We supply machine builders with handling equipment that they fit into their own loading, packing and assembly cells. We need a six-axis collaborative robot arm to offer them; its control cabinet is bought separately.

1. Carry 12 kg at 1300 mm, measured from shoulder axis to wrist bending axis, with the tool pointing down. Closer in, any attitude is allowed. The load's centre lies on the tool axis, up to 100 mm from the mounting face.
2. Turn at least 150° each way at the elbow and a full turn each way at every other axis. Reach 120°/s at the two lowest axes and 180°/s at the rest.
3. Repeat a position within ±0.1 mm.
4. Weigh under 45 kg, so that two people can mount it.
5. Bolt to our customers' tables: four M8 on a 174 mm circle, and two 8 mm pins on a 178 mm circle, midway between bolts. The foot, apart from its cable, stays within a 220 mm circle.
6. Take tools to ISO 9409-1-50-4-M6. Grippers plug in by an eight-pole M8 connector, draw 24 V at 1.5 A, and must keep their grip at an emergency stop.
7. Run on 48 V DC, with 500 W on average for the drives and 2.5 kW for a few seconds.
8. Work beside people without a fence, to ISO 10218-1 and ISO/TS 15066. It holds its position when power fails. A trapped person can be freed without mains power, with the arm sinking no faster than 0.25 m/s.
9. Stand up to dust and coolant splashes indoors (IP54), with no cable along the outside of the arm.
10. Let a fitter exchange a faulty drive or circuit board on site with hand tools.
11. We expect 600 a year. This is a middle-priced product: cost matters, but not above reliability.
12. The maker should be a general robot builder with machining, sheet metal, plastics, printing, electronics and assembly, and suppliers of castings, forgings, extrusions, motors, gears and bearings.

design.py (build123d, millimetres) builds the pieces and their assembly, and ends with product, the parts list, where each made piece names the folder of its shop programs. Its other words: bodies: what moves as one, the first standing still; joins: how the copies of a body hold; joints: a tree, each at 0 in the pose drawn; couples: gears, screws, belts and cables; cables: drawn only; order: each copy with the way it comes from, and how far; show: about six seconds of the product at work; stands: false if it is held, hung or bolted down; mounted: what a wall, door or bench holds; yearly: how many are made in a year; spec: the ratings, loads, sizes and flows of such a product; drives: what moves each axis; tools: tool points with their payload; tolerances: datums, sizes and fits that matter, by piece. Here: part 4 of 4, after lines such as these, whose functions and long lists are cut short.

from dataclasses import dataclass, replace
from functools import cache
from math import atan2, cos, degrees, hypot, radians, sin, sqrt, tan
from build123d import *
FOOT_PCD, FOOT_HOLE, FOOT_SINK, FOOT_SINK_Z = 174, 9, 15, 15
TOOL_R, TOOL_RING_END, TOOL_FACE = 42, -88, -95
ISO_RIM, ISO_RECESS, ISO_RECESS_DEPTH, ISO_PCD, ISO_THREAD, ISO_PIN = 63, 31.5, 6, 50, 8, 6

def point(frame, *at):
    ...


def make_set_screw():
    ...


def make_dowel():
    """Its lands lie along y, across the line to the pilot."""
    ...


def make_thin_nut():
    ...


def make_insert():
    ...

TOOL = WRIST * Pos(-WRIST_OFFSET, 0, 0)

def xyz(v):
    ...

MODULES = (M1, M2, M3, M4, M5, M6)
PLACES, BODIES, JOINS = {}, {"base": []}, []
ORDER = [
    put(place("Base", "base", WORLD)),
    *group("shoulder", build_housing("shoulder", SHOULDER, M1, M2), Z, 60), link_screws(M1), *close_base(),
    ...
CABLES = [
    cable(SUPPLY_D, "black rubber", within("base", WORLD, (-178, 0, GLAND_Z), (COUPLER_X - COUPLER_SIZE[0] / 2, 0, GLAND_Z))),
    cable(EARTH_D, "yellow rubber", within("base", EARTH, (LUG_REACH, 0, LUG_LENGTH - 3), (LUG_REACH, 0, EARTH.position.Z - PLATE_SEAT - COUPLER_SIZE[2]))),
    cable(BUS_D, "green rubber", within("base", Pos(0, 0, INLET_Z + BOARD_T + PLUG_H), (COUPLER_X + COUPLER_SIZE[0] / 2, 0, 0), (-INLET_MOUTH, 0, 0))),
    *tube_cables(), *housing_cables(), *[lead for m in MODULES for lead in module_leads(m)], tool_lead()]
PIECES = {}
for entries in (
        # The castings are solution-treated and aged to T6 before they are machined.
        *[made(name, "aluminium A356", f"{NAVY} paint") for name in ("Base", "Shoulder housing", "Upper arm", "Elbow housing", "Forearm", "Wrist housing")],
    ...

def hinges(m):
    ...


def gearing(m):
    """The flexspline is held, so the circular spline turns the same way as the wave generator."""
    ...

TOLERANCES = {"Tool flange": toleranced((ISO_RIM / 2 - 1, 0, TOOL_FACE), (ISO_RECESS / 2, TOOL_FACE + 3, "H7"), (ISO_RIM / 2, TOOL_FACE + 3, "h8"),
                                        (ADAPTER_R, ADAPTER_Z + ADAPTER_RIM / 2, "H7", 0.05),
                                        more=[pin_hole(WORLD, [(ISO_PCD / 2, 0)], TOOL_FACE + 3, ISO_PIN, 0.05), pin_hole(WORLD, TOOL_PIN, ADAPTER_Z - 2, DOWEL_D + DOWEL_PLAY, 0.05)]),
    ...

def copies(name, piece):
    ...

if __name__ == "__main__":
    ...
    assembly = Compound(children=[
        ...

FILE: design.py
        *copies("Set screw", make_set_screw()),  # Set screw
        *copies("Dowel", make_dowel()),  # Dowel
        *copies("Insert", make_insert()),  # Insert
        *copies("Thin nut", make_thin_nut()),  # Thin nut
    ])

product = {
    "name": "Six-axis collaborative robot arm, 12 kg at 1300 mm",
    "yearly": 600,
    "pieces": PIECES,
    "bodies": BODIES,
    "joins": JOINS,
    "joints": [hinge for m in MODULES for hinge in hinges(m)],
    "couples": [gearing(m) for m in MODULES],
    # "rated" and "peak" are the gears' limits for mean and repeated torque. At 75% efficiency the motors give more, lasting 345, 144, 61 and 36 N m
    # in the four sizes, and their drivers limit the current to the gears' peak. With the arm level and fully loaded J2 holds 7% more than its gear's
    # mean torque and two thirds of its peak, as in other arms of this class: the controller keeps the mean over a cycle within the limit.
    "drives": [{"joint": m.name, "by": m.parts["Stator"] + m.parts["Magnet ring"], "rated": m.drive.rated, "peak": m.drive.peak, "speed": m.speed, "brake": True}
               for m in MODULES],
    "tools": [{"on": "Tool flange-1", "at": xyz(point(TOOL, 0, 0, TOOL_FACE)), "payload_kg": 12}],
    # Rails. Both come from the cabinet by supply cable and coupler, and run with their return as the red cores from power board to power board.
    # Drive rail: 48 V, 10 A mean, with a slow fuse of 20 A in the cabinet, which holds the bulk capacitor and the brake chopper, and one of 8 A on each
    # small power board. It feeds only the bridges. Lifting 12 kg at full speed with J2 and J3 takes 34 A; the controller holds the sum of all six to 45 A
    # (2.2 kW), for 2 s at most. Coupler and large boards' plugs bear 30 A lasting and 60 A peak or more.
    # Standing rail: 48 V from a supply of 5 A, fused at 3.15 A in the cabinet and at 1 A in each joint. It stays on at a stop, and feeds logic, encoders and
    # gate drivers (17 W), the tool board (40 W) and the brakes (22 W held, 60 W if all open at once): 1.6 A running, and 2.4 A for 0.1 s at most.
    # Protective earth: supply cable, coupler, yellow lead, lug on the bare web of the base. The cabinet ties the rails' return to it.
    # 5 V and 3.3 V, 0.5 A: from each joint's own converters. 24 V, 1.5 A, fused: from the tool board to the M8 socket.
    # Stop button: the drives ramp down, then the cabinet drops the two 24 V stop lines in the green bus and cuts the drive rail. In each joint either line
    # alone blocks the bridge and closes the brake. A second controller watches position, currents and both brake switches, and can do the same.
    # To free a person: a 24 V battery in the cabinet, with a selector and a button that has to be held, feeds one of six release lines in the bus. That line
    # opens its brake with no rail, stop line or controller, and first shorts that motor's windings, so that the loaded arm sinks at 0.2 m/s at most.
    # Each motor: the bridge on its power board, by the orange lead (A rms, lasting and peak: 21 and 32 at J1 and J2, 14 and 21 at J3, 6 and 10 at J4,
    # 4 and 7 at J5 and J6).
    # Each brake: two switches in series on its control board, which pulse the 48 V down to 24 V to open it and to 14 V to hold it, by the black lead.
    # Each pair of encoders: the reader's grey lead to the control board, which stores the count of whole turns at power-down.
    # The green bus has 14 cores: EtherCAT, the tool's RS-485 pair, the stop lines and the release lines. From the coupler it passes the inlet board, which
    # isolates EtherCAT, clamps each line and earths the supply cable's shield. Then it runs from each control board's outlet to the next one's inlet. It comes
    # into J1, J3 and J5 by the tube, and into the others over the rim. Only the RS-485 pair and the standing rail go on through the slip ring to the tool.
    "cables": CABLES,
    "order": ORDER,
    "show": [
        {"move": {"J1": -35, "J2": -25, "J3": 45, "J5": -20, "J6": -150}, "seconds": 1.2},
        {"move": {"J2": -5, "J3": 55, "J5": -50}, "seconds": 0.6},
        {"move": {"J1": 55, "J2": 0, "J3": 80, "J4": 90, "J5": -70, "J6": 220}, "seconds": 2.4},
        {"move": {"J2": -20, "J3": 105}, "seconds": 0.6},
        {"move": {"J1": 0, "J2": 0, "J3": 0, "J4": 0, "J5": 0, "J6": 0}, "seconds": 1.6}],
    "tolerances": TOLERANCES,
    "stands": False,
    "mounted": ["Base-1"],
    "spec": {"grams": 35000, "volts": 48, "watts": 500, "mates": [["Tool flange-1", f"PCD {ISO_PCD}"], ["Base-1", f"PCD {FOOT_PCD}"]]},
}
